**Kick-off: indoor delivery robot**

Our dealers' customers in hospitals, laboratories and offices lose staff time carrying supplies between rooms. They need an enclosed indoor delivery robot that collects a box at a station, drives it to another and hands it over with nobody present. We plan 200 a year.

**Load.** One box with a 400 by 300 mm footprint (ISO 3394), up to 300 mm high and 20 kg, closed in while travelling.

**Stations.** Their carrying surface is 390 mm above the floor; a step of 5 mm is acceptable. The robot's body must stay at least 300 mm from its edge. A box that stalls during the handover must not tip the robot.

**Size.** At most 650 mm wide, 800 deep and 1,300 high when closed, and 90 kg empty.

**Driving.** At least 1 m/s, 1:12 ramps with a full load, and door sills up to 10 mm. If power fails, it must hold on the ramp, and stop within 0.7 m from full speed on a level floor. Staff must then be able to push it away.

**Power.** 24 V, six hours at an average of 100 W. Our charging dock has two sprung contacts, 165 mm above the floor and 312 mm apart, and gives 10 A.

**People.** It must see obstacles all round at low level, with no more than 40 degrees hidden in total. No powered part may press on anyone with more than 150 N. The emergency stop must not depend on software. Staff use a touchscreen while standing.

**Service.** A dealer's technician must be able to change the battery, a drive wheel or a damaged low cover with hand tools, without taking the body apart.

We assemble robots and do our own sheet metal and machining. We have no tooling for large injection mouldings, and two fitters build each robot.

**Design reasoning**

**A box has to cross 300 mm of air**

The handover decides the layout, so I start there. The robot needs a carrying surface at 390 mm that reaches past its own body, and that surface must disappear when it drives. A conveyor that slides out would travel 448 mm although it is only 479 mm long. It would need telescopic slides, and a separate door with its own drive. I choose a belt conveyor hinged at its lower end instead. Upright, it closes the bay; level, it is the bridge.

The flap has 390 mm between roller axes, on a hinge 366 mm above the floor. Its belt lies at 366 + 24 + 1.5 = 391.5 mm, and its tip reaches 343 mm beyond the foremost point of the body. A second belt, 428 mm between axes, takes the box inside. The two belts are 7 mm apart, which a 400 mm box crosses easily.

The bay is 336 mm wide, 18 mm more than the box on each side, and the doorway is 346 mm high above the belt. The belt is 290 mm wide, less than the box, so it stands 5.5 mm above the rails and the box rides clear of them. Each belt runs over a folded stainless bed, driven by a bought 48 mm drum motor of 2.4 N m. That gives 2.4 / 0.024 = 100 N. At an assumed friction of 0.3 on the bed, a full box asks 59 N.

**Lifting the flap from beside the bay**

My design load about the hinge is 70 N m: a 20 kg box centred 300 mm out gives 59, and the flap itself about 11. Farther out, the station carries part of the box; if it doesn't, a box over the tip roller brings 88 N m. A gearmotor on the hinge axis would have to hold that load with only 23 mm of room ahead of the axis, inside the door. I put a 1,000 N linear actuator low on the right. It turns a 70 mm crank on a 15 mm cross shaft, and two levers and links form parallelograms with the flap's arms, so both sides are lifted. The crank's angle is set so that the links stay within about 45 degrees of square to the levers, far from dead centre.

In the open position two eccentric steel stops take the load at 45 mm from the shaft: 35 / 0.045 = 780 N each, or 980 N with the box over the tip roller. The far side is lifted through the shaft's twist. With 6 N m over 400 mm it would lag about 2 mm at the tip, which the stops correct once the flap is level.

The actuator's screw holds without power. A current limit keeps it to about 390 N, which gives 21 N m near level, where the flap's weight asks little more than half. This stack of rail, arm, bracket, levers and actuator reaches 252 mm from the middle, and that sets the body's width of 550 mm.

**Staying upright**

With the flap open and the front castors trailing, they touch the floor 192 mm ahead of the middle. A 20 kg box stalled over the flap's tip roller, with no station under it, gives 196 x 0.522 = 102 N m about that line. I plan with 70 kg, but adding up the pieces gives about 79. With the centre an estimated 23 mm ahead of the middle, the robot resists with 130 N m, and still with 116 at 70 kg. The battery therefore lies low at the rear, behind a 10 mm steel hatch. The hatch weighs 2.4 kg and gives 11 of those N m.

Two driven wheels and four castors on a rigid base would fail on ramps. With a 1:12 ramp starting at the drive wheels, they would hang 8 mm in the air. Sprung drive wheels would cure that, but the body would sink and tilt as a box came aboard. I put each drive wheel and rear castor on a rocker instead. The body stands firmly on the front castors and the two pivots. Each pivot is 60 mm from the wheel and 97 from the trailing castor's contact, so the wheel keeps three fifths of its load.

Laden at 99 kg, a 1:12 ramp asks 81 N plus some 20 N of rolling drag. Two 170 mm hub motors of 6 N m give 12 / 0.085 = 141 N, at 135 rpm or 1.2 m/s. Their spring-applied brakes give the same 141 N with the power off. A knob at the rear releases both by Bowden cable.

**Structure and covers**

A 4 mm steel chassis plate and a 6 mm aluminium deck, held apart by posts, form the base. The cabinet is a frame of slotted 6063 profile, sawn and tapped, so the fitters need no welding jig. The lidar must look out between base and cabinet, so the two meet only at four 20 mm posts and two 32 mm cable ducts across a 27 mm slit. Seen from the lidar, these hide about 25 degrees.

At 200 a year, and without large moulds, the doubly curved covers are vacuum formed in ABS. That asks for draft, generous radii and openings routed afterwards. The pod for the upper camera is printed in PA12. The large panels are 1.5 mm aluminium sheet, cut by laser and partly bent. In steel, the side panels, rear cover and service panel alone would add 8 kg.

A one-piece skirt would be trapped by the posts and ducts. I part it, and the lamp band above it, in the rear corners. The front pieces slide forward on open slots and the rear pieces backward.

**Power, stop circuit and leads**

A 25.6 V, 30 Ah pack holds 768 Wh against the 600 asked. It feeds the drives through two contactors in series. Each contact of the stop button has its own channel of a safety relay, which drops both contactors and lets the brakes close; no software takes part. An isolator beside the hatch breaks both the battery's and the charger's lead.

The base harness climbs through the two ducts. The flap roller's 4 mm lead leaves through the bore of the left hinge pin, so it twists rather than bends as the flap folds.

**Building and servicing it**

The base is built first on trestles, then the cabinet is set on its posts. Conveyors come from the bench, each belt slid on before its second rail. Flap, links and actuator follow, then switchgear and the upper covers.

For service, the battery slides out behind four screws and two plugs. With the robot raised, a drive wheel drops out once its axle clamp is off and its brake cable is freed; its two leads are unplugged behind the service panel and drawn down through a duct. The skirt's top screws are reached through the slit with a short L-key. Changing a belt is slower, because its conveyor has to come out.

**Check against the brief**

- Size: met. 554 mm wide over screw heads, 682 deep, 1,173 high over the stop button.
- Mass: about 79 kg by estimate, under 90; to be weighed.
- Box and bay: met, with 18 mm at each side, 46 above and 80 lengthwise.
- Station: met. 343 mm of reach and a 1.5 mm step.
- Stalled box: met by calculation, 102 against 130 N m; to be tested. The flap then bears 88 N m, above its design load of 70, so its arms, pins, levers and brackets have to be worked out for 88, and it needs a proof load too.
- Speed and ramp: met on the level and uphill, 1.2 m/s and 141 N against about 100. Downhill it is held to 0.8 m/s; I have to ask whether the 1 m/s applies there too.
- Holding without power: met, 141 against 81 N.
- Stopping: 1.2² / (2 x 1.43) = 0.50 m, plus about 0.05 while the brakes close; met by calculation on the level if the tyres grip at 0.5, to be tested. Down a 1:12 ramp it would become about 1.2 m, so the computer limits the speed there to 0.8 m/s: 0.8² / (2 x 0.61) = 0.52 m, plus about 0.03.
- Sills of 10 mm: missed when creeping, where at a grip of 0.5 I expect about 1 mm forward and 4 mm backward. With a run-up it should pass; to be tested. Creeping forward over 10 mm would take castors about ten times as large, so I have to ask: may the customers' sills be given 1:12 wedges?
- Run time: met, with 168 Wh spare.
- Charging: contacts at 165 mm height and 312 mm spacing, and a 15 A fuse for the dock's 10 A; met.
- View: met in the lidar's plane, about 200 mm up, with 25 degrees hidden. Lower obstacles are seen only ahead, by the depth camera. That misses the target, and the robot backs onto its dock, so it needs low range sensors at the sides and rear too. Their fields of view have to be worked out, and their leads will crowd the ducts further.
- Pressing force: missed near the hinge. The tip stays under 100 N, but 100 mm from the hinge the closing flap presses with 17 / 0.1 = 170 N as it shuts, and with about 200 N shortly before, where the actuator has more leverage. Opening, its weight adds and it can reach about 360 N midway. This needs a safety edge, or a guard at the station; where an edge can lie beside the hinge, and how it stops the actuator, has to be worked out. At peak torque the wheels could also push with 30 / 0.085 = 353 N and the two belts with 400, so their drivers are held to the rated torque. The wheels then give 141 N, and the belts 200, of which the beds take 59 under a full box. Under 17 kg the beds take less than 50, but to press with 150 N such a box would have to grip the belts at 150 / 167 = 0.9; I expect it to slip well before. Driving down a ramp, where the weight adds about 60 N, each wheel drives with at most 3 N m: 71 + 60 = 131 N. For braking it keeps its 6 N m, as 3 would leave only 71 - 60 = 11 N to slow the robot.
- Emergency stop, brake release and touchscreen: provided; to be tested. The screen's middle is 1,118 mm up. With the brakes released, the laden robot asks a push of some 20 N on the level. On a 1:12 ramp it would roll off with about 60 N while the knob's detent keeps the brakes open, so a knob without detent has to be worked out.
- Service: met for the battery and low covers; drawing a wheel's leads through a full duct is to be tested.

One more weakness: a backward push of about 100 N at the console lifts the front castors of the empty robot. The body then tips over the rockers' pivots, only 135 mm behind the middle. That comes with the rockers. Their buffers would pass its load to the rear castors only after 6 degrees, and castors that are turned forward stand just 192 mm behind the middle. Two aluminium feet under the hatch posts therefore catch the body after 5 degrees, 265 mm behind the middle. They hang 12 mm off the floor, because a 10 mm sill has to pass under them, and the foot of a 1:12 ramp comes about 9 mm nearer. With the centre an estimated 0.4 m up, tipping it on over the feet takes 775 x 0.257 / 1.15 = 173 N at the console, against about 120 over the castors. Pushed harder it could still fall on someone, so the push is to be tested. I also have to ask which push it must withstand; if that is more, the base must become longer.

The model that follows doesn't have the low range sensors or the flap's safety edge yet. Please don't release it until they are in and tested, and the sills, the downhill speed, the flap's strength, the push and the brake knob are settled.

design.py (build123d, millimetres) builds the pieces and their assembly, and ends with product, the parts list, where each made piece names the folder of its shop programs. Its other words: bodies: what moves as one, the first standing still; joins: how the copies of a body hold; joints: a tree, each at 0 in the pose drawn; stops: copies that meet at the end of a range; loops: pins that close a linkage; couples: gears, screws, belts and cables; rolls: how it runs on the floor; cables: drawn only; order: each copy with the way it comes from, and how far; show: about six seconds of the product at work; along: threaded on before the wire is fixed; carries: the load of its use; yearly: how many are made in a year; spec: the ratings, loads, sizes and flows of such a product; drives: what moves each axis; tools: tool points with their payload. Part 1 of 5:

FILE: design.py
"""Enclosed indoor delivery robot with a fold-down belt conveyor. The door faces -y; the origin lies on the floor under the middle of the base."""

import math
from collections import namedtuple
from functools import cache

from build123d import *


SIDES = (-1, 1)
UP, DOWN, AHEAD, BACK, RIGHT, LEFT = (0, 0, 1), (0, 0, -1), (0, -1, 0), (0, 1, 0), (1, 0, 0), (-1, 0, 0)
ON, UNDER = (Align.CENTER, Align.CENTER, Align.MIN), (Align.CENTER, Align.CENTER, Align.MAX)
PITCH = {3: 0.5, 4: 0.7, 5: 0.8, 6: 1, 8: 1.25}
FINE = 1  # pitch of the hinge pins and sensors
CLEAR = {3: 3.4, 4: 4.5, 5: 5.5, 6: 6.6, 8: 9}
SUNK_HEAD = 2.24  # ISO 10642 head, in thread diameters
PILOT = 2.3  # for 2.9 tapping screws


def sin(angle):
    return math.sin(math.radians(angle))


def cos(angle):
    return math.cos(math.radians(angle))


def tan(angle):
    return math.tan(math.radians(angle))


def four(x, y):
    return [(a * x, b * y) for b in SIDES for a in SIDES]


def two(x, *rest):
    return [(s * x, *rest) for s in SIDES]


# ---- Outer shape
HALF_W, HALF_D, CORNER_R = 275, 282, 80
FRONT_Y, NOSE_R = -350, 25
WALL, SKIN, SEAM = 3, 1.5, 1  # formed ABS, aluminium panels, gap between covers
DRAFT = 1  # on the formed covers
EDGE_BREAK = 0.3  # on the cut edges of sheet that a hand meets
SKIRT_Z, SKIRT_TOP, SKIRT_EDGE_R = 30, 188, 8
BAND_Z, BAND_EDGE_R = 215, 5
PANEL_Z, PANEL_TOP = 255, 1007
SEAM_YS = (-162, 178)
PANEL_SCREW_ZS = (282, 456, 630, 804, 988)
HEADER_Z = 916
CHEEK_Y, CHEEK_X, CHEEK_RETURN_Y, CHEEK_CHAMFER = -315, 228, -278, 41
APRON_TOP, APRON_WRAP, APRON_TAB, APRON_SLOT = 340, 70, (95, 165), (172, 194, 319)
CAP_Z, SHOULDER_Z, CAP_EDGE_R = PANEL_TOP + SEAM, 1070, 22
CONSOLE_FOOT_Y, CONSOLE_BACK_Y, CONSOLE_SLOPE, CONSOLE_BACK_DRAFT = -264, -70, 31, 3
CONSOLE_CREST_R, CONSOLE_ROOT_R = 24, 8
CAP_SEAM_Y, CAP_SEAM_DEPTH = -246, 0.4
SCREEN_UP, SCREEN_W, SCREEN_H = 94, 223, 126  # its middle, measured up the slope; the window frames the 222.7 x 125.3 active area of a 10.1 inch 16:9 panel
CONTROL_X, CONTROL_V, CONTROL_HOLE = 159, 38, 22.3  # IEC 60947-5-1 hole for 22 mm controls
BREATHERS, BREATHER_D = [*two(258, -116), *two(258, -202), *two(150, -334)], 5
DOOR_Z, DOOR_TOP, DOOR_EDGE_R, DOOR_TOP_R = 338, HEADER_Z - 2, 23, 4
BULGE_Y, BULGE_X, BULGE_TOP, BULGE_CREASE_Z, BULGE_END_Z = -383, 231, 883, 823, 420
BULGE_DRAFT, BULGE_TOP_R, BULGE_EDGE_R, BULGE_CREASE_R, BULGE_BLEND, BULGE_BLEND_ZS = 17, 26, 10, 100, 4, (520, 570)
NOTCH_X, NOTCH_TOP, WIDE_NOTCH_X, WIDE_NOTCH_TOP, NOTCH_R = 180, 786, 200, 505, 3.5
NOTCH_STEP_X, NOTCH_STEP_Z = 150, 781  # over the rails its edge is lower than over the belt
DOOR_SCREW_ZS, DOOR_SCREW_ANGLE = (392, 653, 853), 25
POD_X, POD_Y, POD_Z, POD_TOP, POD_CHIN_Y, POD_CREASE_Z = 99, -396, 920, 997, -380, 961
POD_TAPER, POD_FALL, POD_EDGE_R = 4, 4, 5  # narrower and lower toward the front
POD_TAB_X, POD_TAB_TOP, POD_TAB_YS, POD_TAB_WALL = 28, 1019, (-372, -356), 2
POD_WINDOW, POD_WINDOW_Z, READER_WINDOW, RANGER_WINDOW = (85, 15), 975, (18, 9), (28, 4)
BASE_WINDOW, BASE_WINDOW_Z = (78, 14), 132
LENS_W, LENS_H, LENS_Z, LENS_ANGLE = 92, 25, 233, 36
GLOW_W, GLOW_Z = 154, 248
SKIRT_SCREWS, REAR_SKIRT_SCREWS = [*four(256, 145), *two(110, -263)], [*two(245, 232), *two(140, 263)]
SPLIT_Y = 213  # skirt and lamp band part in the rear corners: the front pieces slide off forward, the rear ones backward
LAP_Z, LAP_H, LAP_T, LAP_FLAT, LAP_ROLL, LAP_WRAP, LAP_SCREW_ANGLE = 52, 30, 3, 20, 66, 26, 16  # rolled a little tighter than the corner, as a lead-in

# ---- Base
CHASSIS_Z, CHASSIS_T, SPINE_X, SPINE_Y, WING_X, WING_Y = 34, 4, 94, 272, 190, 145
CHASSIS_TOP = CHASSIS_Z + CHASSIS_T
PLATE_T = 6  # deck and cabinet floor
DECK_TOP = SKIRT_TOP - WALL
DECK_Z, DECK_INSET = DECK_TOP - PLATE_T, 10
SPACERS, SPACER_D = [*two(82, -250), *two(170, -115)], 16
BELLY, BELLY_Y = (124, 120), -148  # lidar and lower camera come out through it
RUNNING = 0.04  # off the shaft
# On each side a rocker carries the drive wheel and the rear castor. The robot stands firmly on the front castors and the rockers' pivots,
# and on a ramp's foot or a sill the drive wheels keep their share of the pivots' load, three fifths.
WHEEL_X, WHEEL_Y, WHEEL_R, WHEEL_W, AXLE_D, AXLE_FLATS = 220, 75, 85, 50, 16, 14
BRAKE_D, BRAKE_W = 84, 28
BRAKE_LEVER, BRAKE_LEVER_W, BRAKE_LEVER_T, BRAKE_RING, BRAKE_LUG_Y, RELEASE_PULL = 54, 10, 3, (44, 30), 34, 14  # each brake's hand release, pulled by a Bowden cable
CARRIER_X, CARRIER_W = 150, 25
CARRIER_NOSE, CARRIER_STEP, CARRIER_TAIL = -55, 22, 74  # along y, from the axle
CARRIER_FOOT, CARRIER_CHIN, CARRIER_TOP = -35, -20, 25  # along z, from the axle
ARCH_W, ARCH_R, AXLE_SLOT, AXLE_SLOT_R = 70, 6.5, AXLE_D + 0.1, 4.1
ARCH_TOP = 0.2 - AXLE_FLATS / 2  # from the axle: the clamp bears on the axle's lower flat
CLAMP_L, CLAMP_T, CLAMP_SCREW_Y = 58, 8, 18
CASTOR_Y, FRONT_CASTOR_X, REAR_CASTOR_X = 212, 168, 162  # the wheels swing 8.5 clear of the skirt
FRONT_CASTORS, REAR_CASTORS = two(FRONT_CASTOR_X, -CASTOR_Y), two(REAR_CASTOR_X, CASTOR_Y)
CASTORS, CASTOR_H, CASTOR_D, CASTOR_TRAIL, CASTOR_HOLES = FRONT_CASTORS + REAR_CASTORS, 100, 75, 20, four(25.75, 30.75)
CASTOR_SWIVELS = (0, 180, 180, 180)
PIVOT_Y, PIVOT_Z, PIVOT_D = 135, 64, 12  # low, so that driving and braking shift little load between wheel and castor
FORK_T, FORK_LEG, FORK_GAP, FORK_BRIDGE_ZS = 20, 15, CARRIER_W + 2.5, (126, 146)  # the gap takes two bush flanges and the end play
SWING_T, SWING_PAD, SWING_SCREW_YS, SWING_TOE = 10, (72, 82), (114, 140), 10
BUMP_Y, BUMP_D, BUMP_POST_L = 28, 20, 42
STOOL_T, STOOL_X, STOOL_FLANGE_X, STOOL_L, STOOL_SCREWS = 4, 46, 72, 80, four(61, 25)
BATTERY, BATTERY_Y, STRAP_Y, STRAP_W, STRAP_SCREW_X, TRAY_LIP = (180, 220, 125), 122, 115, 26, 106, 25
BATTERY_BACK, BATTERY_PLAY = BATTERY_Y + BATTERY[1] / 2, 1.5
KEEPER_X, KEEPER_Z, KEEPER_W, KEEPER_SCREW_X = 64, 150, 24, 80
BOARD_T, BOARD_R = 1.6, 2
CAMERA, CAMERA_HOLE_X, BASE_CAMERA_Y = (90, 25, 25), 22.5, -276
USB_SOCKET, USB_WAY = (8.4, 2.6, 6.2), (18, 10)  # USB Type-C: its plug is 12.35 x 6.5 at most
BRACKET_T, CAMERA_BRACKET_W, CAMERA_FOOT_SCREWS = 2, 64, two(20, -234)
LIDAR_Y, LIDAR_D, LIDAR_H, LIDAR_HOLES, LIDAR_DROP, LIDAR_MOUNT_T = -162, 76, 41, four(20, 20), 10, 5
LIDAR_LEGS = [(54 * sin(a), 54 * cos(a)) for a in (0, 120, 240)]
# Beside the battery's hatch two blocks hang from the deck, each with one charging contact: the right holds the isolator, the left the brake release
PORT_X, PORT_W, PORT_Y, PORT_Z, PORT_T = 156, 68, 274, 125, 6
PORT_FLANGE_Y, PORT_FLANGE_T, PORT_SCREWS = 233, 5, two(26, 240)
RECESS, RECESS_Y, RECESS_Z, RECESS_T = (62, 28), 252, 142, 2
CONTACT, CONTACT_Z, CONTACT_SCREW_X, TERMINAL_SLOT = (60, 10, 6), 165, 20, (18, 8)
CONTACT_SEAT, CONTACT_PLAY = 1, 0.4  # each contact lies in a shallow seat
CONTACT_Y = PORT_Y - CONTACT_SEAT
ISOLATOR, RELEASE_D, RELEASE_L, PORT_WINDOW, PORT_WINDOW_Z = (30, 22), 18, 40, (66, 45), 149.5
BAR, BAR_R = (20, 15), 2  # flat bar, for the hatch posts
LID_X, LID_TOP, LID_T, LID_R, LID_SCREW_X, LID_SCREW_ZS = 108, 170, 10, 8, 100, (62, 152)  # the battery slides out to the rear
LID_POSTS = two(LID_SCREW_X, SPINE_Y - BAR[0] / 2)
REAR_FOOT_D, REAR_FOOT_BORE, REAR_FOOT_WEB, REAR_FOOT_GAP = 18, 12, 3, 12  # sills of 10 and the foot of a ramp pass under them
POSTS, POST_D = [*two(236, -120), *two(205, 190)], 20
DUCTS, DUCT_D, DUCT_WALL, DUCT_RIM = two(140, 172), 32, 1.5, 2

# ---- Cabinet frame
BAND_STANDOFF = 30
FLOOR_Z = BAND_Z + WALL + BAND_STANDOFF
FLOOR_TOP, FLOOR_INSET = FLOOR_Z + PLATE_T, 4
BAND_TOP = FLOOR_TOP - 0.5
BAND_SCREWS, REAR_BAND_SCREWS = [*two(120, -235), *two(258, 140), *two(90, 192)], two(180, 245)
GRID, SLOT_W, SLOT_LIP, SLOT_ROOM, SLOT_DEPTH, SLOT_WEB, CORE_D, PROFILE_R = 20, 6.2, 1.6, 11, 6.1, 1.5, 4.2, 1.5  # 20 series, slot 6
BOLT_SEAT_D = 9
UPRIGHT_X, UPRIGHT_L = HALF_W - SKIN - GRID / 2, 746
CROSS_RAIL_L, SIDE_RAIL_L = 2 * UPRIGHT_X - GRID, SEAM_YS[1] - SEAM_YS[0] - 2 * GRID
CROSS_RAIL_ZS, SIDE_RAIL_ZS = (790, 965), (540, 930)
INNER_SLOT_YS = (SEAM_YS[0] + GRID / 2, SEAM_YS[1] - GRID / 2)
OUTER_SLOT_YS = (SEAM_YS[0] - GRID / 2, SEAM_YS[1] + GRID / 2)
TRAY_Z, TRAY_T, TRAY_X, TRAY_BACK_Y, TRAY_SCREW_X, TRAY_LIP_Z = CROSS_RAIL_ZS[0] + GRID / 2, 2, 245, 247, 225, 738
TRAY_TOP = TRAY_Z + TRAY_T
RISERS, RISER_D = [*two(205, 224), (-222, -205)], 30
COMPUTER, COMPUTER_AT, COMPUTER_HOLES = (180, 126, 48), (-70, 80), four(97, 45)
CONVERTER, CONVERTER_AT, CONVERTER_HOLES = (58, 74, 32), (115, 120), two(36, 0)
RADIO, RADIO_AT, RADIO_HOLES = (84, 60, 24), (-110, -80), two(49, 0)
CONVEYOR_BOARD, CONVEYOR_BOARD_AT, CONVEYOR_BOARD_HOLES = (120, 90), (115, -40), four(55, 40)
CONVEYOR_PLUGS = {"door sensor": (-42, -37), "left ranger": (-29, -37), "right ranger": (-16, -37), "shut switch": (-3, -37), "open switch": (10, -37), "flap roller": (25, -37), "inner roller": (41, -37),
                  "computer": (-42, 37), "status": (-30, 37), "start": (-20, 37), "buzzer": (-10, 37), "lamps": (0, 37), "actuator": (16, 37), "supply": (37, 37)}
# Fuses, stop circuit and wheel driver stand on a plate behind the service panel; places are x and z
GEAR_Y, GEAR_T, GEAR_ZS, GEAR_LIP, GEAR_SCREW_ZS = SEAM_YS[1] + GRID, 2, (440, 730), 13, (470, 700)
GEAR_FACE = GEAR_Y + GEAR_T
DRIVER, DRIVER_AT, DRIVER_HOLES = (150, 97, 31), (-80, 520), four(70, 35)
SAFETY_RELAY, SAFETY_RELAY_AT, SAFETY_RELAY_HOLES = (112, 98, 24), (-80, 655), two(62, 0)
CONTACTOR, CONTACTORS_AT, CONTACTOR_HOLES = (45, 58, 54), [(35, 655), (115, 655)], two(29, 0)
POWER_BOARD, POWER_BOARD_AT, POWER_BOARD_HOLES = (150, 110), (80, 520), [*four(70, 50), (25, 4)]
MAIN_FUSE, FUSE_PEG_D = (50, 26), 2.4  # its holder stands on a peg
POWER_PLUGS = {"battery": (50, 44), "contactors": (26.5, 24), "wheels": (-50, 44), "conveyor": (-55, -8), "converter": (-30, -44), "safety relay": (-55, -44), "charger": (50, -44),
               "right brake": (-12, -44), "left brake": (0, -44), "status": (4, -33), "brake command": (-43, -44), "release": (-30, 2)}
LAMP_BOARD, LAMP_HOLE_X, LAMP_PLUG_X, LAMP_SETBACK = (76, 18), 33, 16, 27
SOCKET, SOCKET_EDGE, UNIT_FLANGE = (14, 9, 6), 8, 3
LINER_X, LINER_T, LINER_YS, LINER_SCREW_YS, LINER_RIVET_ZS = 168, 1, (-283, 190), (-170, 40), (420, 583, 746)  # 18 on each side of a 400 x 300 box (ISO 3394)
LINER_LAP, LINER_SKIRT_YS, REAR_LINER_T = 18, (-204, 88), 2
FLARE, FLARE_ANGLE, FLARE_ZS = 12, 25, (455, 730)  # above the hinge arms' sweep
DOOR_BEAM, BEAM_HOLE, BEAM_PLATE = (-240, 448), 16, 36  # across the doorway, to a reflector
RANGERS, RANGER_D = two(60, 416), 18  # two beams run from the rear wall along both belts and past the flap's tip, 25 above them
BOX_PAD, BOX_PAD_Z, BOX_PAD_R = (220, 40, 10), 448, 6
BATTERY_PAD, PAD_SQUEEZE = (100, 18, 6), 1.5
STRAP_H = BATTERY[2] + BATTERY_PLAY
HATCH_X, HATCH_ZS, HATCH_LAP = 160, (310, 950), 22
HATCH_SCREWS = [(s * (HATCH_X + 12), z) for z in (300, 520, 740, 960) for s in SIDES]
FAN_AT, FAN_HOLES, SPEAKER_AT, SPEAKER_HOLES = (-85, 885), four(35.75, 35.75), (95, 885), four(21, 21)
VENT_PITCH, VENT_W = 9, 4
TAB_W, TAB_T, TAB_BOSS, TAB_DROP, TAB_RISE = {3: 18, 4: 24}, 4, 7, 10, 22
TAB_SIDE_Y, TAB_FRONT_X, TAB_BACK_X, SMALL_TAB_YS = 8, 233, 120, (-258, -114, 136)
POD_SCREWS, POD_PLATE_X, POD_DUCT = [(s * 82, z) for z in (934, 982) for s in SIDES], 57, (0, POD_WINDOW_Z, 25)
DOOR_BRACKET_X, DOOR_BRACKET_H, DOOR_BRACKET_T, DOOR_BRACKET_WRAP, DOOR_BRACKET_SCREW = 248, 32, 3, 65, (256, 10)
SCREEN_GLASS, SCREEN_BAR_X, SCREEN_BAR, SCREEN_SCREW_V = (238, 146), 128, (12, 110, 12), 42
CONTROL_PLATE = (44, 120)

# ---- Conveyors: y runs from the drive roller to the idler, z toward the carrying side
HINGE_Y, HINGE_Z, LEAN = -324, 366, 5
FLAP_L, INNER_L, ROLLER_GAP = 390, 428, 58
BELT_W, BELT_T, ROLLER_D, ROLLER_L, SHAFT_D = 290, 1.5, 48, 292, 12  # the belt stands 5.5 above rails and blocks, so a wider box rides clear of them
RAIL_IN = 148
RAIL_OUT = RAIL_IN + GRID
BLOCK_IN, BLOCK_W, BLOCK_R, TONGUE_T = 147, 25, 14, 4
DRIVE_BUTT, DRIVE_TONGUE, TAKE_UP_BUTT, TAKE_UP_TONGUE, TONGUE_SCREW = 18, 54, 35, 65, 16
TAKE_UP, JACK_SEAT, JACK_L, JACK_LOCK = 5, 15, 45, 26  # the idler moves 5 each way
SHAFT_X, BLOCK_MID = BLOCK_IN + BLOCK_W, BLOCK_IN + BLOCK_W / 2
TIE_END, BED_T, BED_W, BED_SCREW_X = 35, 1.5, 286, 100
TIE_BAR = (12, ROLLER_D - GRID - 2 * BED_T)  # flat bar on edge: the bed lies level with the rollers' tops
BEARING_D, BEARING_W, IDLER_BORE, IDLER_COLLAR_D, CROWN, CROWN_L = 28, 8, 42, 15, 0.3, 50  # bearing 6001
IDLER_CAP_D, IDLER_CAP_L, IDLER_CAP_BORE, IDLER_CAP_PRESS = 43, 12, 25, 0.06
FOOT_YS, FOOT_W, FOOT_T, FOOT_TOE_X, FOOT_SCREW_X, FOOT_SCREW_Y = (-195, 70), 30, 5, 140, 150, 7
INNER_Y = HINGE_Y + ROLLER_GAP

FOLD = 90
CRANK, CRANK_ANGLE = 70, 60
CROSS_Y, CROSS_Z, CROSS_D = -144, 300, 15
PACKER_T, PACKER_SPAN, WASHER_T = 6, (55, 194), 1
LINK_T, ARM_R, ARM_L, EYE_R, HUB_R, LEVER_T = 8, 19, 116, 12, 16, 12
ARM_X = RAIL_OUT + PACKER_T
FLANGE_GAP = 1.5  # a bush's flange and the end play
LINK_X = ARM_X + LINK_T + FLANGE_GAP
LEVER_X = LINK_X + LINK_T + FLANGE_GAP
CRANK_X = LEVER_X + LEVER_T + 2
ARM_SCREWS = [(s, v) for s in (64, 94, 124) for v in (-GRID / 2, GRID / 2)]
ARM_TAIL = (CRANK * cos(CRANK_ANGLE + LEAN), CRANK * sin(CRANK_ANGLE + LEAN))
LINK_L = math.hypot(CROSS_Y - HINGE_Y, CROSS_Z - HINGE_Z)
PIN_D, PIN_THREAD, PIN_HEAD_D, PIN_HEAD_T, PIN_FLATS, PIN_BORE, PIN_JOURNAL = 12, 10, 18, 4, 15, 5, 11
ROLLER_LEAD_D, LEAD_SLOT = 4, 6
KEY_W, KEY_LS, KEY_DEPTH, HUB_KEYWAY = 5, (16, 32), 3, 9.9  # DIN 6885 A 5 x 5; the long key serves the right lever and the crank
KEY_XS = [s * (LEVER_X + length / 2) for s, length in zip(SIDES, KEY_LS)]
CROSS_ENDS, CROSS_JOURNAL_X = [s * (LEVER_X + length + 2) for s, length in zip(SIDES, KEY_LS)], LINK_X - 2.5
LEVER_XS = (-LEVER_X - LEVER_T, LEVER_X, CRANK_X)
STOP_D, STOP_T, STOP_THROW, STOP_REACH = 22, 12, 2, 45
SWITCH_REACH, SWITCH_LEAD = 28, 29  # each switch sees the lever's leading edge, 2 degrees before the flap arrives
SWITCH_PROUD = 0.5  # their faces stand out of the bracket, 1 mm from the lever
BRACKET_SCREW_YS = (-260, -190, -125)
ACTUATOR_X, ACTUATOR_Y, ACTUATOR_Z, ACTUATOR_IN, ACTUATOR_EYE = 231, 134, 282, 215, 20  # the fold takes 220 to 318 of its 215 to 325
LUG_T, LUG_W, LUG_FOOT, LUG_SCREW, CLEVIS_D = 3, 44, 22, (14, 15), 8
BUFFER_X, BUFFER_Z, BUFFER_D, BUFFER_H = 159, 750, 15, 15
TRAY_FRONT_Y = HINGE_Y + GRID + BUFFER_H


def swung(y, z, reach, angle):
    """The point at that reach from (y, z), so many degrees back from upright."""
    return y + reach * sin(angle), z + reach * cos(angle)


OPEN_ANGLE = CRANK_ANGLE + LEAN - FOLD
ARM_PIN, LEVER_PIN = swung(HINGE_Y, HINGE_Z, CRANK, CRANK_ANGLE), swung(CROSS_Y, CROSS_Z, CRANK, CRANK_ANGLE)
LEVER_TAPER = math.degrees(math.asin((HUB_R - EYE_R) / CRANK))
STOP_AT = swung(*swung(CROSS_Y, CROSS_Z, HUB_R + STOP_D / 2, OPEN_ANGLE - 90 + LEVER_TAPER), STOP_REACH, OPEN_ANGLE + LEVER_TAPER)
STOP_SCREW_AT = swung(*STOP_AT, -STOP_THROW, OPEN_ANGLE)
SWITCHES = [swung(CROSS_Y, CROSS_Z, SWITCH_REACH, a) for a in (CRANK_ANGLE + SWITCH_LEAD, OPEN_ANGLE - SWITCH_LEAD)]


def facing(at, way, x_dir=None):
    """A place whose z points that way."""
    return Location(Plane(origin=at, z_dir=way, x_dir=x_dir))


CONSOLE = Plane(origin=(0, CONSOLE_FOOT_Y + SCREEN_UP * cos(CONSOLE_SLOPE), SHOULDER_Z + SCREEN_UP * sin(CONSOLE_SLOPE)), x_dir=RIGHT, z_dir=(0, -sin(CONSOLE_SLOPE), cos(CONSOLE_SLOPE)))
CORNERS = [Plane(origin=(s * (HALF_W - CORNER_R), CORNER_R - HALF_D, LENS_Z), z_dir=(s * sin(LENS_ANGLE), -cos(LENS_ANGLE), 0), x_dir=(cos(LENS_ANGLE), s * sin(LENS_ANGLE), 0)) for s in SIDES]
INNER = Pos(0, INNER_Y, HINGE_Z)
FLAP = Pos(0, HINGE_Y, HINGE_Z) * Rot(LEAN - 90, 0, 0) * Rot(0, 0, 180)
CONVEYORS = ((INNER, INNER_L), (FLAP, FLAP_L))


# ---- Holes that are drilled after cutting or forming. kind: "plain", "tap", "sunk" or "ream"; way: out of the face; a tapped hole with "blind" ends in the piece; fine: its pitch, if not coarse; runout: the pitches drilled beyond a blind thread
Holes = namedtuple("Holes", "kind d points way depth blind fine runout", defaults=(False, None, 3))


def at_z(points, z):
    return [(x, y, z) for x, y in points]


def shifted(points, x, y):
    return [(u + x, v + y) for u, v in points]


def drill(table):
    """Cuts those holes in the part being built; threads stand at their major diameter."""
    for kind, d, points, way, depth, blind, _, runout in table:
        with Locations(*[facing(p, way) * Rot(0, 0, 30) for p in points]):
            with Locations((0, 0, 0.5)):
                Cylinder((CLEAR[d] if kind == "sunk" else d) / 2, depth + 0.5, align=UNDER, mode=Mode.SUBTRACT)
            if kind == "sunk":
                with Locations((0, 0, 0.5)):
                    Cone(d / 2, SUNK_HEAD * d / 2 + 0.5, (SUNK_HEAD - 1) * d / 2 + 0.5, align=UNDER, mode=Mode.SUBTRACT)
            if blind:
                Cylinder((d - PITCH[d]) / 2, depth + runout * PITCH[d], align=UNDER, mode=Mode.SUBTRACT)


def bent(points, thickness, *radii):
    """The section of a bent sheet about its middle line, with one inner radius for all bends or one for each."""
    with BuildLine() as middle:
        FilletPolyline(*points, radius=[r + thickness / 2 for r in (radii * len(points))[:len(points) - 2]])
    with BuildSketch() as section:
        with BuildLine():
            left, right = (middle.wire().offset_2d(thickness / 2, side=side, closed=False) for side in (Side.LEFT, Side.RIGHT))
            add([*left.edges(), *right.edges()])
            for end in (Vector(points[0]), Vector(points[-1])):
                Line(*(min((w @ 0, w @ 1), key=lambda p: (p - end).length) for w in (left, right)))
        make_face()
    return section.sketch


def edges_broken(blank, thickness=SKIN, covered=lambda point: False):
    """A cut sheet with its outline and openings chamfered on both faces; round holes lie under screw heads."""
    with BuildPart() as sheet:
        add(blank)
        rims = [f for f in sheet.faces() if 2 * f.area < thickness * f.outer_wire().length and not any(e.is_closed for e in f.edges())]
        cut = [edge for rim in rims for edge in rim.edges()]
        chamfer([edge for edge in cut if cut.count(edge) == 1 and not covered(edge @ 0.5)], EDGE_BREAK)
    return sheet.part


def rounded_chain(points, radii):
    """A closed outline whose corners have those radii (0: sharp)."""
    with BuildSketch() as outline:
        Polygon(*points, align=None)
        for point, radius in zip(points, radii):
            if radius:
                fillet(outline.vertices().sort_by_distance(Vector(point))[0], radius)
    return outline.sketch


def tapered_link(length, big_r, small_r):
    """Two round ends, at the origin and at x = length, joined by tangents."""
    angle = math.degrees(math.asin((big_r - small_r) / length))
    with BuildSketch() as link:
        Circle(big_r)
        with Locations((length, 0)):
            Circle(small_r)
        Polygon(*[(x + r * sin(angle), s * r * cos(angle)) for x, r, s in ((0, big_r, -1), (length, small_r, -1), (length, small_r, 1), (0, big_r, 1))], align=None)
    return link.sketch


# ======== Covers; the large ones are built where they stand on the robot


@cache
def tub(height, edge_r, wall=0):
    """Skirt and lamp band: a drafted tub with its rim on z = 0; with a wall, the room inside."""
    with BuildPart() as body:
        with BuildSketch():
            RectangleRounded(2 * (HALF_W - wall), 2 * (HALF_D - wall), CORNER_R - wall)
        extrude(amount=height - wall, taper=DRAFT)
        fillet(body.edges().group_by(Axis.Z)[-1], edge_r - wall)
    return body.part


def skirt_body(wall=0):
    return Pos(0, 0, SKIRT_Z) * tub(SKIRT_TOP - SKIRT_Z, SKIRT_EDGE_R, wall)


def band_body(wall=0):
    return Pos(0, 0, BAND_TOP) * Rot(180, 0, 0) * tub(BAND_TOP - BAND_Z, BAND_EDGE_R, wall)


def passages(lidar=False):
    """Slots for the posts and cables that cross the slit, and for the lidar; they run out through the cover's rear edge."""
    with BuildSketch() as openings:
        for points, width in ((POSTS, POST_D + 4), (DUCTS, DUCT_D + 3), ([(0, LIDAR_Y)] * lidar, LIDAR_D + 6)):
            for x, y in points:
                SlotCenterPoint((x, (y + SPLIT_Y) / 2), (x, y), width)
    return openings.sketch


def parted(rear):
    """Keeps the front or the rear piece of the tub that is being built."""
    split(bisect_by=Plane(origin=(0, SPLIT_Y + SEAM * rear, 0), z_dir=BACK), keep=Keep.TOP if rear else Keep.BOTTOM)


def window(size, radius):
    with BuildSketch() as opening:
        SlotOverall(*size) if 2 * radius >= size[1] else RectangleRounded(*size, radius)
    return opening.sketch


BASE_WINDOW_PLANE = Plane(origin=(0, -HALF_D, BASE_WINDOW_Z), x_dir=RIGHT, z_dir=AHEAD)
LID_NOTCH_PLANE = Plane(origin=(0, HALF_D, (SKIRT_Z - 20 + LID_TOP) / 2), x_dir=LEFT, z_dir=BACK)
LID_NOTCH = (2 * (LID_X + SEAM), LID_TOP - SKIRT_Z + 20)
LAP_X, LAP_Y, LAP_R = HALF_W - CORNER_R, HALF_D - CORNER_R, CORNER_R - WALL - (LAP_Z - SKIRT_Z) * tan(DRAFT)  # the skirt's inner face in a rear corner
LAPS = [Pos(s * (LAP_X + LAP_R), LAP_Y, LAP_Z) * Rot(0, 90 - s * (90 + DRAFT), 0) for s in SIDES]
LAP_HOLE = Pos(-LAP_R, 0) * Rot(0, 0, LAP_SCREW_ANGLE) * facing((LAP_R, 0, 0), RIGHT)
LAP_SCREWS = [at * LAP_HOLE * Pos(0, 0, WALL) for at in LAPS]
SKIRT_HOLES, REAR_SKIRT_HOLES = ([Holes("sunk", 4, at_z(points, SKIRT_TOP), UP, WALL + 1)] for points in (SKIRT_SCREWS, REAR_SKIRT_SCREWS))
REAR_SKIRT_HOLES += [Holes("sunk", 4, [tuple(at.position)], tuple(at.z_axis.direction), WALL + 1) for at in LAP_SCREWS]
LAP_HOLES = [Holes("tap", 4, [tuple(LAP_HOLE.position)], tuple(LAP_HOLE.z_axis.direction), LAP_T + 1)]


def make_skirt():
    with BuildPart() as skirt:
        add(skirt_body())
        add(skirt_body(WALL), mode=Mode.SUBTRACT)
        parted(rear=False)
        extrude(Plane.XY.offset(SKIRT_TOP + 1) * passages(lidar=True), amount=-WALL - 2, mode=Mode.SUBTRACT)
        extrude(BASE_WINDOW_PLANE * window(BASE_WINDOW, NOTCH_R), amount=-2 * WALL, mode=Mode.SUBTRACT)
        drill(SKIRT_HOLES)
    return skirt.part


def rear_openings():
    with BuildSketch() as openings:
        RectangleRounded(*LID_NOTCH, LID_R)
        with Locations(*two(PORT_X, PORT_WINDOW_Z - LID_NOTCH_PLANE.origin.Z)):
            RectangleRounded(*PORT_WINDOW, NOTCH_R)
    return openings.sketch


def make_rear_skirt():
    with BuildPart() as skirt:
        add(skirt_body())
        add(skirt_body(WALL), mode=Mode.SUBTRACT)
        parted(rear=True)
        extrude(LID_NOTCH_PLANE * rear_openings(), amount=-2 * WALL, mode=Mode.SUBTRACT)
        drill(REAR_SKIRT_HOLES)
    return skirt.part


def make_skirt_lap():
    """Glued inside each end of the skirt, where the corner begins at the origin; the rear skirt is screwed onto it. Turned over, it serves on the left."""
    x, leg = -LAP_T / 2, (LAP_ROLL + LAP_T / 2) * tan(LAP_WRAP / 2)
    with BuildPart() as lap:
        with BuildSketch():
            add(bent([(x, -LAP_FLAT), (x, leg), (x - (leg + 0.5) * sin(LAP_WRAP), leg + (leg + 0.5) * cos(LAP_WRAP))], LAP_T, LAP_ROLL))
        extrude(amount=LAP_H / 2, both=True)
        drill(LAP_HOLES)
    return lap.part


LID_SCREWS, KEEPER_SCREWS = [p for z in LID_SCREW_ZS for p in two(LID_SCREW_X, z)], two(KEEPER_SCREW_X, KEEPER_Z)
LID_HOLES = [Holes("sunk", 4, at_z(LID_SCREWS, 0), DOWN, LID_T), Holes("tap", 4, at_z(KEEPER_SCREWS, LID_T), UP, LID_T)]


def make_battery_hatch():
    """A steel plate in the skirt's notch: it guards the battery, and its weight helps to balance the open flap. No lead goes to it. Flat: x as on the robot, y its height."""
    with BuildPart() as hatch:
        with BuildSketch():
            with Locations((0, (SKIRT_Z + LID_TOP - SEAM) / 2)):
                RectangleRounded(2 * LID_X, LID_TOP - SEAM - SKIRT_Z, LID_R - SEAM)
        extrude(amount=LID_T)
        drill(LID_HOLES)
    return hatch.part


GLOW_PLANE = Plane(origin=(0, -HALF_D, GLOW_Z + 10), x_dir=RIGHT, z_dir=AHEAD)
GLOW_NOTCH = (GLOW_W, 20)
BAND_HOLES, REAR_BAND_HOLES = ([Holes("plain", CLEAR[4], at_z(points, BAND_Z), DOWN, WALL + 1)] for points in (BAND_SCREWS, REAR_BAND_SCREWS))


def make_lamp_band():
    with BuildPart() as band:
        add(band_body())
        add(band_body(WALL), mode=Mode.SUBTRACT)
        parted(rear=False)
        extrude(Plane.XY.offset(BAND_Z - 1) * passages(), amount=WALL + 2, mode=Mode.SUBTRACT)
        for corner in CORNERS:
            extrude(corner.offset(CORNER_R + 1) * window((LENS_W, LENS_H), LENS_H / 2), amount=-LAMP_SETBACK, mode=Mode.SUBTRACT)
        extrude(GLOW_PLANE.offset(1) * window(GLOW_NOTCH, NOTCH_R), amount=-2 * WALL, mode=Mode.SUBTRACT)
        drill(BAND_HOLES)
    return band.part


def make_rear_band():
    with BuildPart() as band:
        add(band_body())
        add(band_body(WALL), mode=Mode.SUBTRACT)
        parted(rear=True)
        drill(REAR_BAND_HOLES)
    return band.part


def lamp_bosses(z_from, z_to, y=0):
    """Two bosses for a lamp board, which lies on z_from."""
    with Locations(*two(LAMP_HOLE_X, y, z_from)):
        Cylinder(3.5, z_to - z_from, align=ON)
        Cylinder(PILOT / 2, 10, align=ON, mode=Mode.SUBTRACT)


def make_corner_lens():
    """About the centre of the band's corner, z pointing out through the lens."""
    outer = [(CORNER_R - (BAND_TOP - LENS_Z - v) * tan(DRAFT), v) for v in (-LENS_H / 2, LENS_H / 2 + 2)]
    with BuildPart() as lens:
        with BuildSketch():
            Polygon(*outer, *[(r - WALL - 1, v) for r, v in outer[::-1]], align=None)
        revolve(axis=Axis.Y, revolution_arc=-180)
        extrude(window((LENS_W - 0.6, LENS_H - 0.6), LENS_H / 2), amount=CORNER_R + 1, mode=Mode.INTERSECT)
        with BuildPart():  # the flange that is glued behind the band
            with BuildSketch():
                Polygon(*[(r - WALL, v) for r, v in outer], *[(r - WALL - 2, v) for r, v in outer[::-1]], align=None)
            revolve(axis=Axis.Y, revolution_arc=-180)
            Box(LENS_W + 10, 2 * LENS_H, 2 * CORNER_R, mode=Mode.INTERSECT)
        lamp_bosses(CORNER_R - LAMP_SETBACK, math.sqrt((CORNER_R - WALL - 1) ** 2 - (LAMP_HOLE_X + 3.5) ** 2) + 1.5)
    return lens.part


GLOW_BOARD_Z, GLOW_BOSS = GLOW_Z - 11, 14


def make_light_bar():
    """Its tongue fills the notch in the band's rim; z = 0 is the band's face at the rim."""
    low, lean = GLOW_BOARD_Z - LAMP_BOARD[1] / 2 - BAND_TOP, tan(DRAFT)
    with BuildPart() as bar:
        with BuildSketch(Plane.YZ):
            Polygon((low, low * lean - WALL - 2), (3, -WALL - 2), (3, -WALL), (0, -WALL), (low, low * lean - WALL), align=None)
        extrude(amount=GLOW_W / 2 + 5, both=True)
        with BuildSketch(Plane.XY.offset(-0.3)):
            with Locations((0, (GLOW_Z + 0.3 - BAND_TOP + 3) / 2)):
                RectangleRounded(GLOW_W - 0.6, BAND_TOP + 3 - GLOW_Z - 0.3, NOTCH_R)
        extrude(amount=-WALL - 1)
        lamp_bosses(-WALL - GLOW_BOSS, -WALL - 1, GLOW_BOARD_Z - BAND_TOP)
    return bar.part


def side_holes(points, d, side):
    """Screw holes (y, z) through the panel on that side."""
    with Locations(*[facing((side * HALF_W, y, z), (side, 0, 0)) for y, z in points]):
        Cylinder(CLEAR[d] / 2, 4 * SKIN, mode=Mode.SUBTRACT)


def face_holes(points, d, y):
    """Holes (x, z) through a front or rear face at y."""
    with Locations(*[facing((x, y, z), AHEAD) for x, z in points]):
        Cylinder(d / 2, 4 * SKIN, mode=Mode.SUBTRACT)


TAB_Z = PANEL_SCREW_ZS[-1]


def make_side_panel():
    """Flat: x is the robot's y, y its height."""
    with BuildPart() as panel:
        with BuildSketch():
            with Locations((sum(SEAM_YS) / 2, (PANEL_Z + PANEL_TOP) / 2)):
                RectangleRounded(SEAM_YS[1] - SEAM_YS[0] - SEAM, PANEL_TOP - PANEL_Z, 1)
            with Locations(*[(y, z) for y in INNER_SLOT_YS for z in PANEL_SCREW_ZS], (TAB_SIDE_Y, TAB_Z)):
                Circle(CLEAR[4] / 2, mode=Mode.SUBTRACT)
            with Locations(*[(y, TAB_Z) for y in SMALL_TAB_YS[1:]]):
                Circle(CLEAR[3] / 2, mode=Mode.SUBTRACT)
        extrude(amount=SKIN)
    return panel.part


def make_front_cover():
    """Header and both cheeks in one sheet."""
    x, seam = HALF_W - SKIN / 2, SEAM_YS[0] - SEAM / 2
    knee, root = PANEL_Z + CHEEK_CHAMFER, CHEEK_Y + 3 * SKIN
    with BuildPart() as cover:
        with BuildSketch(Plane.XY.offset(HEADER_Z)):
            add(bent([(-x, seam), (-x, FRONT_Y + SKIN / 2), (x, FRONT_Y + SKIN / 2), (x, seam)], SKIN, NOSE_R - SKIN))
        extrude(amount=PANEL_TOP - HEADER_Z)
        for s in SIDES:
            with BuildSketch(Plane.XY.offset(PANEL_Z)):
                add(bent([(s * x, seam), (s * x, CHEEK_Y + SKIN / 2), (s * (CHEEK_X + SKIN / 2), CHEEK_Y + SKIN / 2), (s * (CHEEK_X + SKIN / 2), CHEEK_RETURN_Y)], SKIN, SKIN))
            extrude(amount=DOOR_TOP - PANEL_Z, dir=UP)
            with Locations((s * x, (seam + root) / 2, DOOR_TOP)):  # the neck beside the bend relief
                Box(SKIN, seam - root, HEADER_Z - DOOR_TOP, align=ON)
        for s in SIDES:
            with BuildSketch(Plane.YZ.offset(s * x)):  # the lower corners are cut off
                Polygon((CHEEK_Y - 1, PANEL_Z), (root + CHEEK_CHAMFER - 3 * SKIN, PANEL_Z), (root, knee), (CHEEK_Y - 1, knee), align=None)
            extrude(amount=2 * SKIN, both=True, mode=Mode.SUBTRACT)
            with BuildSketch(Plane.XZ.offset(-CHEEK_Y)):
                Polygon(*[(s * u, z) for u, z in ((CHEEK_X + 4 * SKIN, PANEL_Z), (HALF_W, PANEL_Z), (HALF_W, knee), (HALF_W - 3 * SKIN, knee))][::s], align=None)
            extrude(amount=2 * SKIN, both=True, mode=Mode.SUBTRACT)
            side_holes([(OUTER_SLOT_YS[0], z) for z in PANEL_SCREW_ZS], 4, s)
            side_holes([(SMALL_TAB_YS[0], TAB_Z)], 3, s)
            face_holes([(s * DOOR_BRACKET_SCREW[0], z + k * DOOR_BRACKET_SCREW[1]) for z in DOOR_SCREW_ZS for k in SIDES], CLEAR[3], CHEEK_Y)
        face_holes(two(TAB_FRONT_X, TAB_Z), CLEAR[4], FRONT_Y)
        face_holes(POD_SCREWS, CLEAR[3], FRONT_Y)
        face_holes([POD_DUCT[:2]], POD_DUCT[2], FRONT_Y)
    return cover.part


def make_corner_filler():
    """Closes the cut corner of a cheek from inside; the origin is the cheek's inner corner at its lower edge."""
    reach, height = HALF_W - CHEEK_X - 3 * SKIN - 0.5, CHEEK_CHAMFER + 14
    with BuildPart() as filler:
        with BuildSketch():
            add(rounded_chain([(0, 0), (reach, 0), (reach, WALL), (WALL, reach), (0, reach)], [2, 0, 0, 0, 0]))
        extrude(amount=height)
        facet = Plane(origin=(0, 0, CHEEK_CHAMFER), z_dir=(1 / (reach - WALL), 1 / (reach - WALL), 1 / CHEEK_CHAMFER))
        split(bisect_by=facet, keep=Keep.TOP)
        with BuildPart(mode=Mode.SUBTRACT):
            with Locations((WALL, WALL, 0)):
                Box(reach, reach, height, align=Align.MIN)
            split(bisect_by=facet.offset(WALL), keep=Keep.TOP)
    return filler.part


def make_rear_cover():
    x, y, seam = HALF_W - SKIN / 2, HALF_D - SKIN / 2, SEAM_YS[1] + SEAM / 2
    with BuildPart() as cover:
        with BuildSketch(Plane.XY.offset(PANEL_Z)):
            add(bent([(-x, seam), (-x, y), (x, y), (x, seam)], SKIN, CORNER_R - SKIN))
        extrude(amount=PANEL_TOP - PANEL_Z, dir=UP)
        with BuildSketch(Plane.XZ.offset(-y)):
            with Locations((0, sum(HATCH_ZS) / 2)):
                RectangleRounded(2 * HATCH_X, HATCH_ZS[1] - HATCH_ZS[0], 15)
        extrude(amount=SKIN, both=True, mode=Mode.SUBTRACT)
        for s in SIDES:
            side_holes([(OUTER_SLOT_YS[1], z) for z in PANEL_SCREW_ZS], 4, s)
        face_holes(two(TAB_BACK_X, TAB_Z), CLEAR[4], HALF_D)
        drill(REAR_COVER_HOLES)
    return cover.part


CLINCH_HOLE = 5.4
REAR_COVER_HOLES = [Holes("plain", CLINCH_HOLE, [(x, HALF_D, z) for x, z in HATCH_SCREWS], BACK, SKIN + 1)]


def make_service_panel():
    """Flat: x as on the robot, y its height, z pointing into the cabinet."""
    with BuildPart() as panel:
        with BuildSketch():
            with Locations((0, sum(HATCH_ZS) / 2)):
                RectangleRounded(2 * (HATCH_X + HATCH_LAP), HATCH_ZS[1] - HATCH_ZS[0] + 2 * HATCH_LAP, 15)
            with Locations(*HATCH_SCREWS, *shifted(FAN_HOLES, *FAN_AT)):
                Circle(CLEAR[4] / 2, mode=Mode.SUBTRACT)
            with Locations(*shifted(SPEAKER_HOLES, *SPEAKER_AT)):
                Circle(CLEAR[3] / 2, mode=Mode.SUBTRACT)
            for at, length, rows in ((FAN_AT, 60, 7), (SPEAKER_AT, 32, 4), ((0, HATCH_ZS[0] + 50), 160, 5)):  # outlet, sound, inlet
                with Locations(at), GridLocations(0, VENT_PITCH, 1, rows):
                    SlotOverall(length, VENT_W, mode=Mode.SUBTRACT)
        extrude(amount=SKIN)
    return panel.part


APRON_SCREWS = [(s * x, -HALF_D + 16) for x in (APRON_TAB[0] + 12, APRON_TAB[1] - 12) for s in SIDES]


def make_apron():
    """The panel under the flap; it follows the band's corners."""
    y, tangent, r = -HALF_D + SKIN / 2, HALF_W - CORNER_R, CORNER_R - SKIN / 2
    knee = tangent + r * tan(APRON_WRAP / 2)
    leg = r * tan(APRON_WRAP / 2) + 4
    end = (knee + leg * cos(APRON_WRAP), y + leg * sin(APRON_WRAP))
    low, relief, tab_w = PANEL_Z + 2, FLOOR_TOP + 3 * SKIN, APRON_TAB[1] - APRON_TAB[0]
    with BuildPart() as apron:
        with BuildSketch(Plane.XY.offset(low)):
            add(bent([(-end[0], end[1]), (-knee, y), (knee, y), end], SKIN, CORNER_R - SKIN))
        extrude(amount=APRON_TOP - low, dir=UP)
        for s in SIDES:
            middle = s * sum(APRON_TAB) / 2
            with Locations((middle, y, relief)):
                Box(tab_w + 2 * SKIN, 2 * SKIN, 10, align=UNDER, mode=Mode.SUBTRACT)
            with BuildSketch(Plane.YZ.offset(middle)):
                add(bent([(y, relief + 1), (y, FLOOR_TOP + SKIN / 2), (y + 25, FLOOR_TOP + SKIN / 2)], SKIN, SKIN))
            extrude(amount=tab_w / 2, both=True)
            with Locations((s * sum(APRON_SLOT[:2]) / 2, y, APRON_SLOT[2])):  # the hinge bracket passes here
                Box(APRON_SLOT[1] - APRON_SLOT[0], 2 * SKIN, APRON_TOP, align=ON, mode=Mode.SUBTRACT)
        with Locations(*at_z(APRON_SCREWS, FLOOR_TOP)):
            Cylinder(CLEAR[4] / 2, 4 * SKIN, mode=Mode.SUBTRACT)
    return apron.part


def at_apron_tab(point):
    return abs(abs(point.X) - sum(APRON_TAB) / 2) < (APRON_TAB[1] - APRON_TAB[0]) / 2 + 2 * SKIN and point.Z < FLOOR_TOP + 4 * SKIN


@cache
def cap_body(wall=0):
    """The cap with its console; with a wall, the room inside."""
    top, back = SHOULDER_Z - wall, CONSOLE_BACK_Y - wall / cos(CONSOLE_BACK_DRAFT)
    foot = CONSOLE_FOOT_Y + wall * tan(CONSOLE_SLOPE / 2)
    rise = (back - foot) / (1 / tan(CONSOLE_SLOPE) + tan(CONSOLE_BACK_DRAFT))
    crest = (back - rise * tan(CONSOLE_BACK_DRAFT), top + rise)
    plan = [(wall - HALF_W, FRONT_Y + wall), (HALF_W - wall, FRONT_Y + wall), (HALF_W - wall, HALF_D - wall), (wall - HALF_W, HALF_D - wall)]
    with BuildPart() as body:
        with BuildSketch(Plane.XY.offset(CAP_Z)):
            add(rounded_chain(plan, [NOSE_R - wall] * 2 + [CORNER_R - wall] * 2))
        extrude(amount=crest[1] - CAP_Z, taper=DRAFT)
        with BuildSketch(Plane.YZ):
            side_view = [(FRONT_Y - 10, CAP_Z - 10), (HALF_D + 10, CAP_Z - 10), (HALF_D + 10, top), (back, top), crest, (foot, top), (FRONT_Y - 10, top)]
            add(rounded_chain(side_view, [0, 0, 0, CONSOLE_ROOT_R + wall, CONSOLE_CREST_R - wall, CONSOLE_ROOT_R + wall, 0]))
        extrude(amount=HALF_W + 10, both=True, mode=Mode.INTERSECT)
        walls = body.faces().filter_by(lambda f: CAP_Z + 1 > f.bounding_box().min.Z and f.bounding_box().max.Z > CAP_Z + 1)
        fillet(walls.edges().filter_by(lambda e: e.bounding_box().min.Z > top - 1), CAP_EDGE_R - wall)
        for s in SIDES:  # a seam runs down each side from the console's foot
            with BuildSketch(Plane(origin=(s * (HALF_W - wall), CAP_SEAM_Y, CAP_Z), x_dir=BACK, z_dir=(-s * sin(DRAFT), 0, cos(DRAFT))).offset(-1)):
                Polygon(*[p for k in SIDES for p in ((k * (SEAM + wall / 2), 0), (0, k * CAP_SEAM_DEPTH))], align=None)
            extrude(amount=SHOULDER_Z - CAP_Z, mode=Mode.SUBTRACT)
    return body.part


def console_openings():
    with BuildSketch() as openings:
        RectangleRounded(SCREEN_W, SCREEN_H, 3)
        with Locations(*four(CONTROL_X, CONTROL_V)):
            Circle(CONTROL_HOLE / 2)
    return openings.sketch


def cap_holes():
    """Breather holes in the rounded edges, drilled square to them."""
    holes = []
    for x, y in BREATHERS:
        point, normal = max(cap_body().find_intersection_points(Axis((x, y, CAP_Z + 1), UP)), key=lambda hit: hit[0].Z)
        holes.append(Holes("plain", BREATHER_D, [tuple(point)], tuple(normal), WALL + 2))
    return holes


def make_cap():
    with BuildPart() as cap:
        add(cap_body())
        add(cap_body(WALL), mode=Mode.SUBTRACT)
        extrude(CONSOLE.offset(1) * console_openings(), amount=-WALL - 2, mode=Mode.SUBTRACT)
        drill(cap_holes())
    return cap.part

def cap_tab(d):
    """Screwed behind its panel first, so that the panels place it while the cap is bonded on; from then on it comes off with the cap. The origin is its insert's mouth, y is up."""
    rim, step = CAP_Z - TAB_Z, WALL - SKIN
    top = rim + TAB_RISE
    with BuildPart() as tab:
        with BuildSketch(Plane.XY.offset(-TAB_T)):
            with Locations((0, -TAB_DROP)):
                RectangleRounded(TAB_W[d], TAB_DROP + top, 4, align=(Align.CENTER, Align.MIN))
        extrude(amount=TAB_T, taper=DRAFT)
        with BuildSketch(Plane.YZ):  # the seat for the cap, and a lead-in at each end
            Polygon((rim - 1, 0), (rim - 0.5, -step), (rim, -step), (top - 3, -step - (TAB_RISE - 3) * tan(DRAFT)), (top, 1 - TAB_T), (top, 0), align=None)
            Polygon((-TAB_DROP, -1.5), (3 - TAB_DROP, 0), (-TAB_DROP, 0), align=None)
        extrude(amount=TAB_W[d], both=True, mode=Mode.SUBTRACT)
        with BuildSketch(Plane.XY.offset(-TAB_T)):
            Circle(d + 1)
        extrude(amount=TAB_T - TAB_BOSS, taper=DRAFT)
        fillet(tab.edges(Select.LAST).filter_by(lambda e: e.is_closed).sort_by(Axis.Z)[-1], 1.2)
        Cylinder((d + 1) / 2, 2 * TAB_BOSS, mode=Mode.SUBTRACT)
    return tab.part


def make_cap_tab():
    return cap_tab(4)


def make_small_cap_tab():
    return cap_tab(3)


def make_screen_bar():
    """Glued under the console on each side of the screen."""
    with BuildPart() as bar:
        with BuildSketch():
            RectangleRounded(*SCREEN_BAR[:2], 3)
        extrude(amount=SCREEN_BAR[2])
        with Locations(*[(0, s * SCREEN_SCREW_V) for s in SIDES]):
            Cylinder(PILOT / 2, 10, align=ON, mode=Mode.SUBTRACT)
    return bar.part


def make_control_plate():
    """Under each pair of controls: it spreads a blow on the stop button."""
    with BuildPart() as plate:
        with BuildSketch():
            RectangleRounded(*CONTROL_PLATE, 8)
            with Locations(*[(0, s * CONTROL_V) for s in SIDES]):
                Circle(CONTROL_HOLE / 2 + 0.2, mode=Mode.SUBTRACT)
        extrude(amount=BRACKET_T)
    return plate.part


DOOR_Y = CHEEK_Y - SEAM


@cache
def door_body(wall=0):
    """The door with its wedge; with a wall, the room inside."""
    depth = DOOR_Y - FRONT_Y - wall
    fall = math.degrees(math.atan2(FRONT_Y - BULGE_Y, BULGE_CREASE_Z - BULGE_END_Z))
    front, root, low = BULGE_Y + wall, FRONT_Y + 25, BULGE_END_Z - 40
    top_at = lambda y: BULGE_TOP - wall / cos(BULGE_DRAFT) + (y - FRONT_Y) * tan(BULGE_DRAFT)
    side_at = lambda y: BULGE_X - wall / cos(BULGE_DRAFT) + (y - FRONT_Y) * tan(BULGE_DRAFT)
    crease = BULGE_CREASE_Z + wall * tan(fall / 2)
    with BuildPart() as wedge:
        with BuildSketch(Plane.YZ):
            side_view = [(root, low), (root, top_at(root)), (front, top_at(front)), (front, crease), (front + (crease - low) * tan(fall), low)]
            add(rounded_chain(side_view, [0, 0, BULGE_TOP_R - wall, BULGE_CREASE_R - wall, 0]))
        extrude(amount=HALF_W, both=True)
        with BuildSketch():
            Polygon(*[(s * side_at(y), y) for s, y in ((-1, front - 1), (1, front - 1), (1, root + 1), (-1, root + 1))], align=None)
        extrude(amount=DOOR_TOP, mode=Mode.INTERSECT)
        flanks = wedge.faces().sort_by(Axis.X)
        fillet([e for f in (flanks[0], flanks[-1]) for e in f.edges() if e.center().Y < root - 1 and e.center().Z > low + 1], BULGE_EDGE_R - wall)
    face, leg = FRONT_Y + wall, BULGE_BLEND + wall / 3
    half = [Vector(side_at(face) - sunk, face, z) for sunk, z in zip((BULGE_BLEND + 1, 0, 0), (*BULGE_BLEND_ZS, top_at(face)))]
    flank = (-leg * sin(BULGE_DRAFT) - 0.1, -leg * cos(BULGE_DRAFT))
    with BuildPart() as blend:  # round the wedge's root; downward it runs out into the flanks
        with BuildLine():
            FilletPolyline(*half, *[(-x, y, z) for x, y, z in half[::-1]], radius=BULGE_EDGE_R + 1 - wall)
        with BuildSketch(Plane(origin=half[0], x_dir=Vector(BACK).cross(half[1] - half[0]), z_dir=half[1] - half[0])):
            with BuildLine():
                Polyline(flank, (flank[0] - 1, flank[1]), (flank[0] - 1, 1), (leg, 1), (leg, 0.1))
                RadiusArc((leg, 0.1), flank, -2 * leg)
            make_face()
        sweep()
    with BuildPart() as body:
        with BuildSketch(Plane.XZ.offset(-DOOR_Y)):
            with Locations((0, DOOR_Z + wall)):
                RectangleRounded(2 * (HALF_W - wall), DOOR_TOP + 2 * NOSE_R - DOOR_Z, NOSE_R - wall, align=(Align.CENTER, Align.MIN))
        extrude(amount=depth, taper=DRAFT)
        fillet(body.edges().group_by(Axis.Y)[0], DOOR_EDGE_R - wall)
        split(bisect_by=Plane(origin=(0, DOOR_Y, DOOR_TOP - wall), z_dir=(0, -sin(DRAFT), cos(DRAFT))), keep=Keep.BOTTOM)
        fillet(body.faces().sort_by(Axis.Z)[-1].edges().filter_by(lambda e: e.center().Y < DOOR_Y - 1), DOOR_TOP_R - wall)
        add(wedge.part)
        add(blend.part)
    return body.part


def notch():
    """The opening for the flap, seen from the front."""
    low = DOOR_Z - 20
    half = [(WIDE_NOTCH_X, low, NOTCH_R), (WIDE_NOTCH_X, WIDE_NOTCH_TOP, NOTCH_R), (NOTCH_X, WIDE_NOTCH_TOP, 0), (NOTCH_X, NOTCH_STEP_Z, NOTCH_R), (NOTCH_STEP_X, NOTCH_STEP_Z, 0), (NOTCH_STEP_X, NOTCH_TOP, NOTCH_R)]
    corners = half + [(-x, z, r) for x, z, r in half[::-1]]
    return rounded_chain([c[:2] for c in corners], [c[2] for c in corners])


DOOR_EDGE_CENTRE = (HALF_W - (DOOR_Y - FRONT_Y - DOOR_EDGE_R) * tan(DRAFT) - DOOR_EDGE_R / cos(DRAFT), FRONT_Y + DOOR_EDGE_R)


def door_screw(side, z, depth=0):
    """Point and direction of a screw in the door's rounded edge."""
    x, y = DOOR_EDGE_CENTRE
    return (side * (x + (DOOR_EDGE_R - depth) * cos(DOOR_SCREW_ANGLE)), y - (DOOR_EDGE_R - depth) * sin(DOOR_SCREW_ANGLE), z), (side * cos(DOOR_SCREW_ANGLE), -sin(DOOR_SCREW_ANGLE), 0)


DOOR_HOLES = [Holes("sunk", 3, [door_screw(s, z)[0] for z in DOOR_SCREW_ZS], door_screw(s, 0)[1], WALL + 1) for s in SIDES]
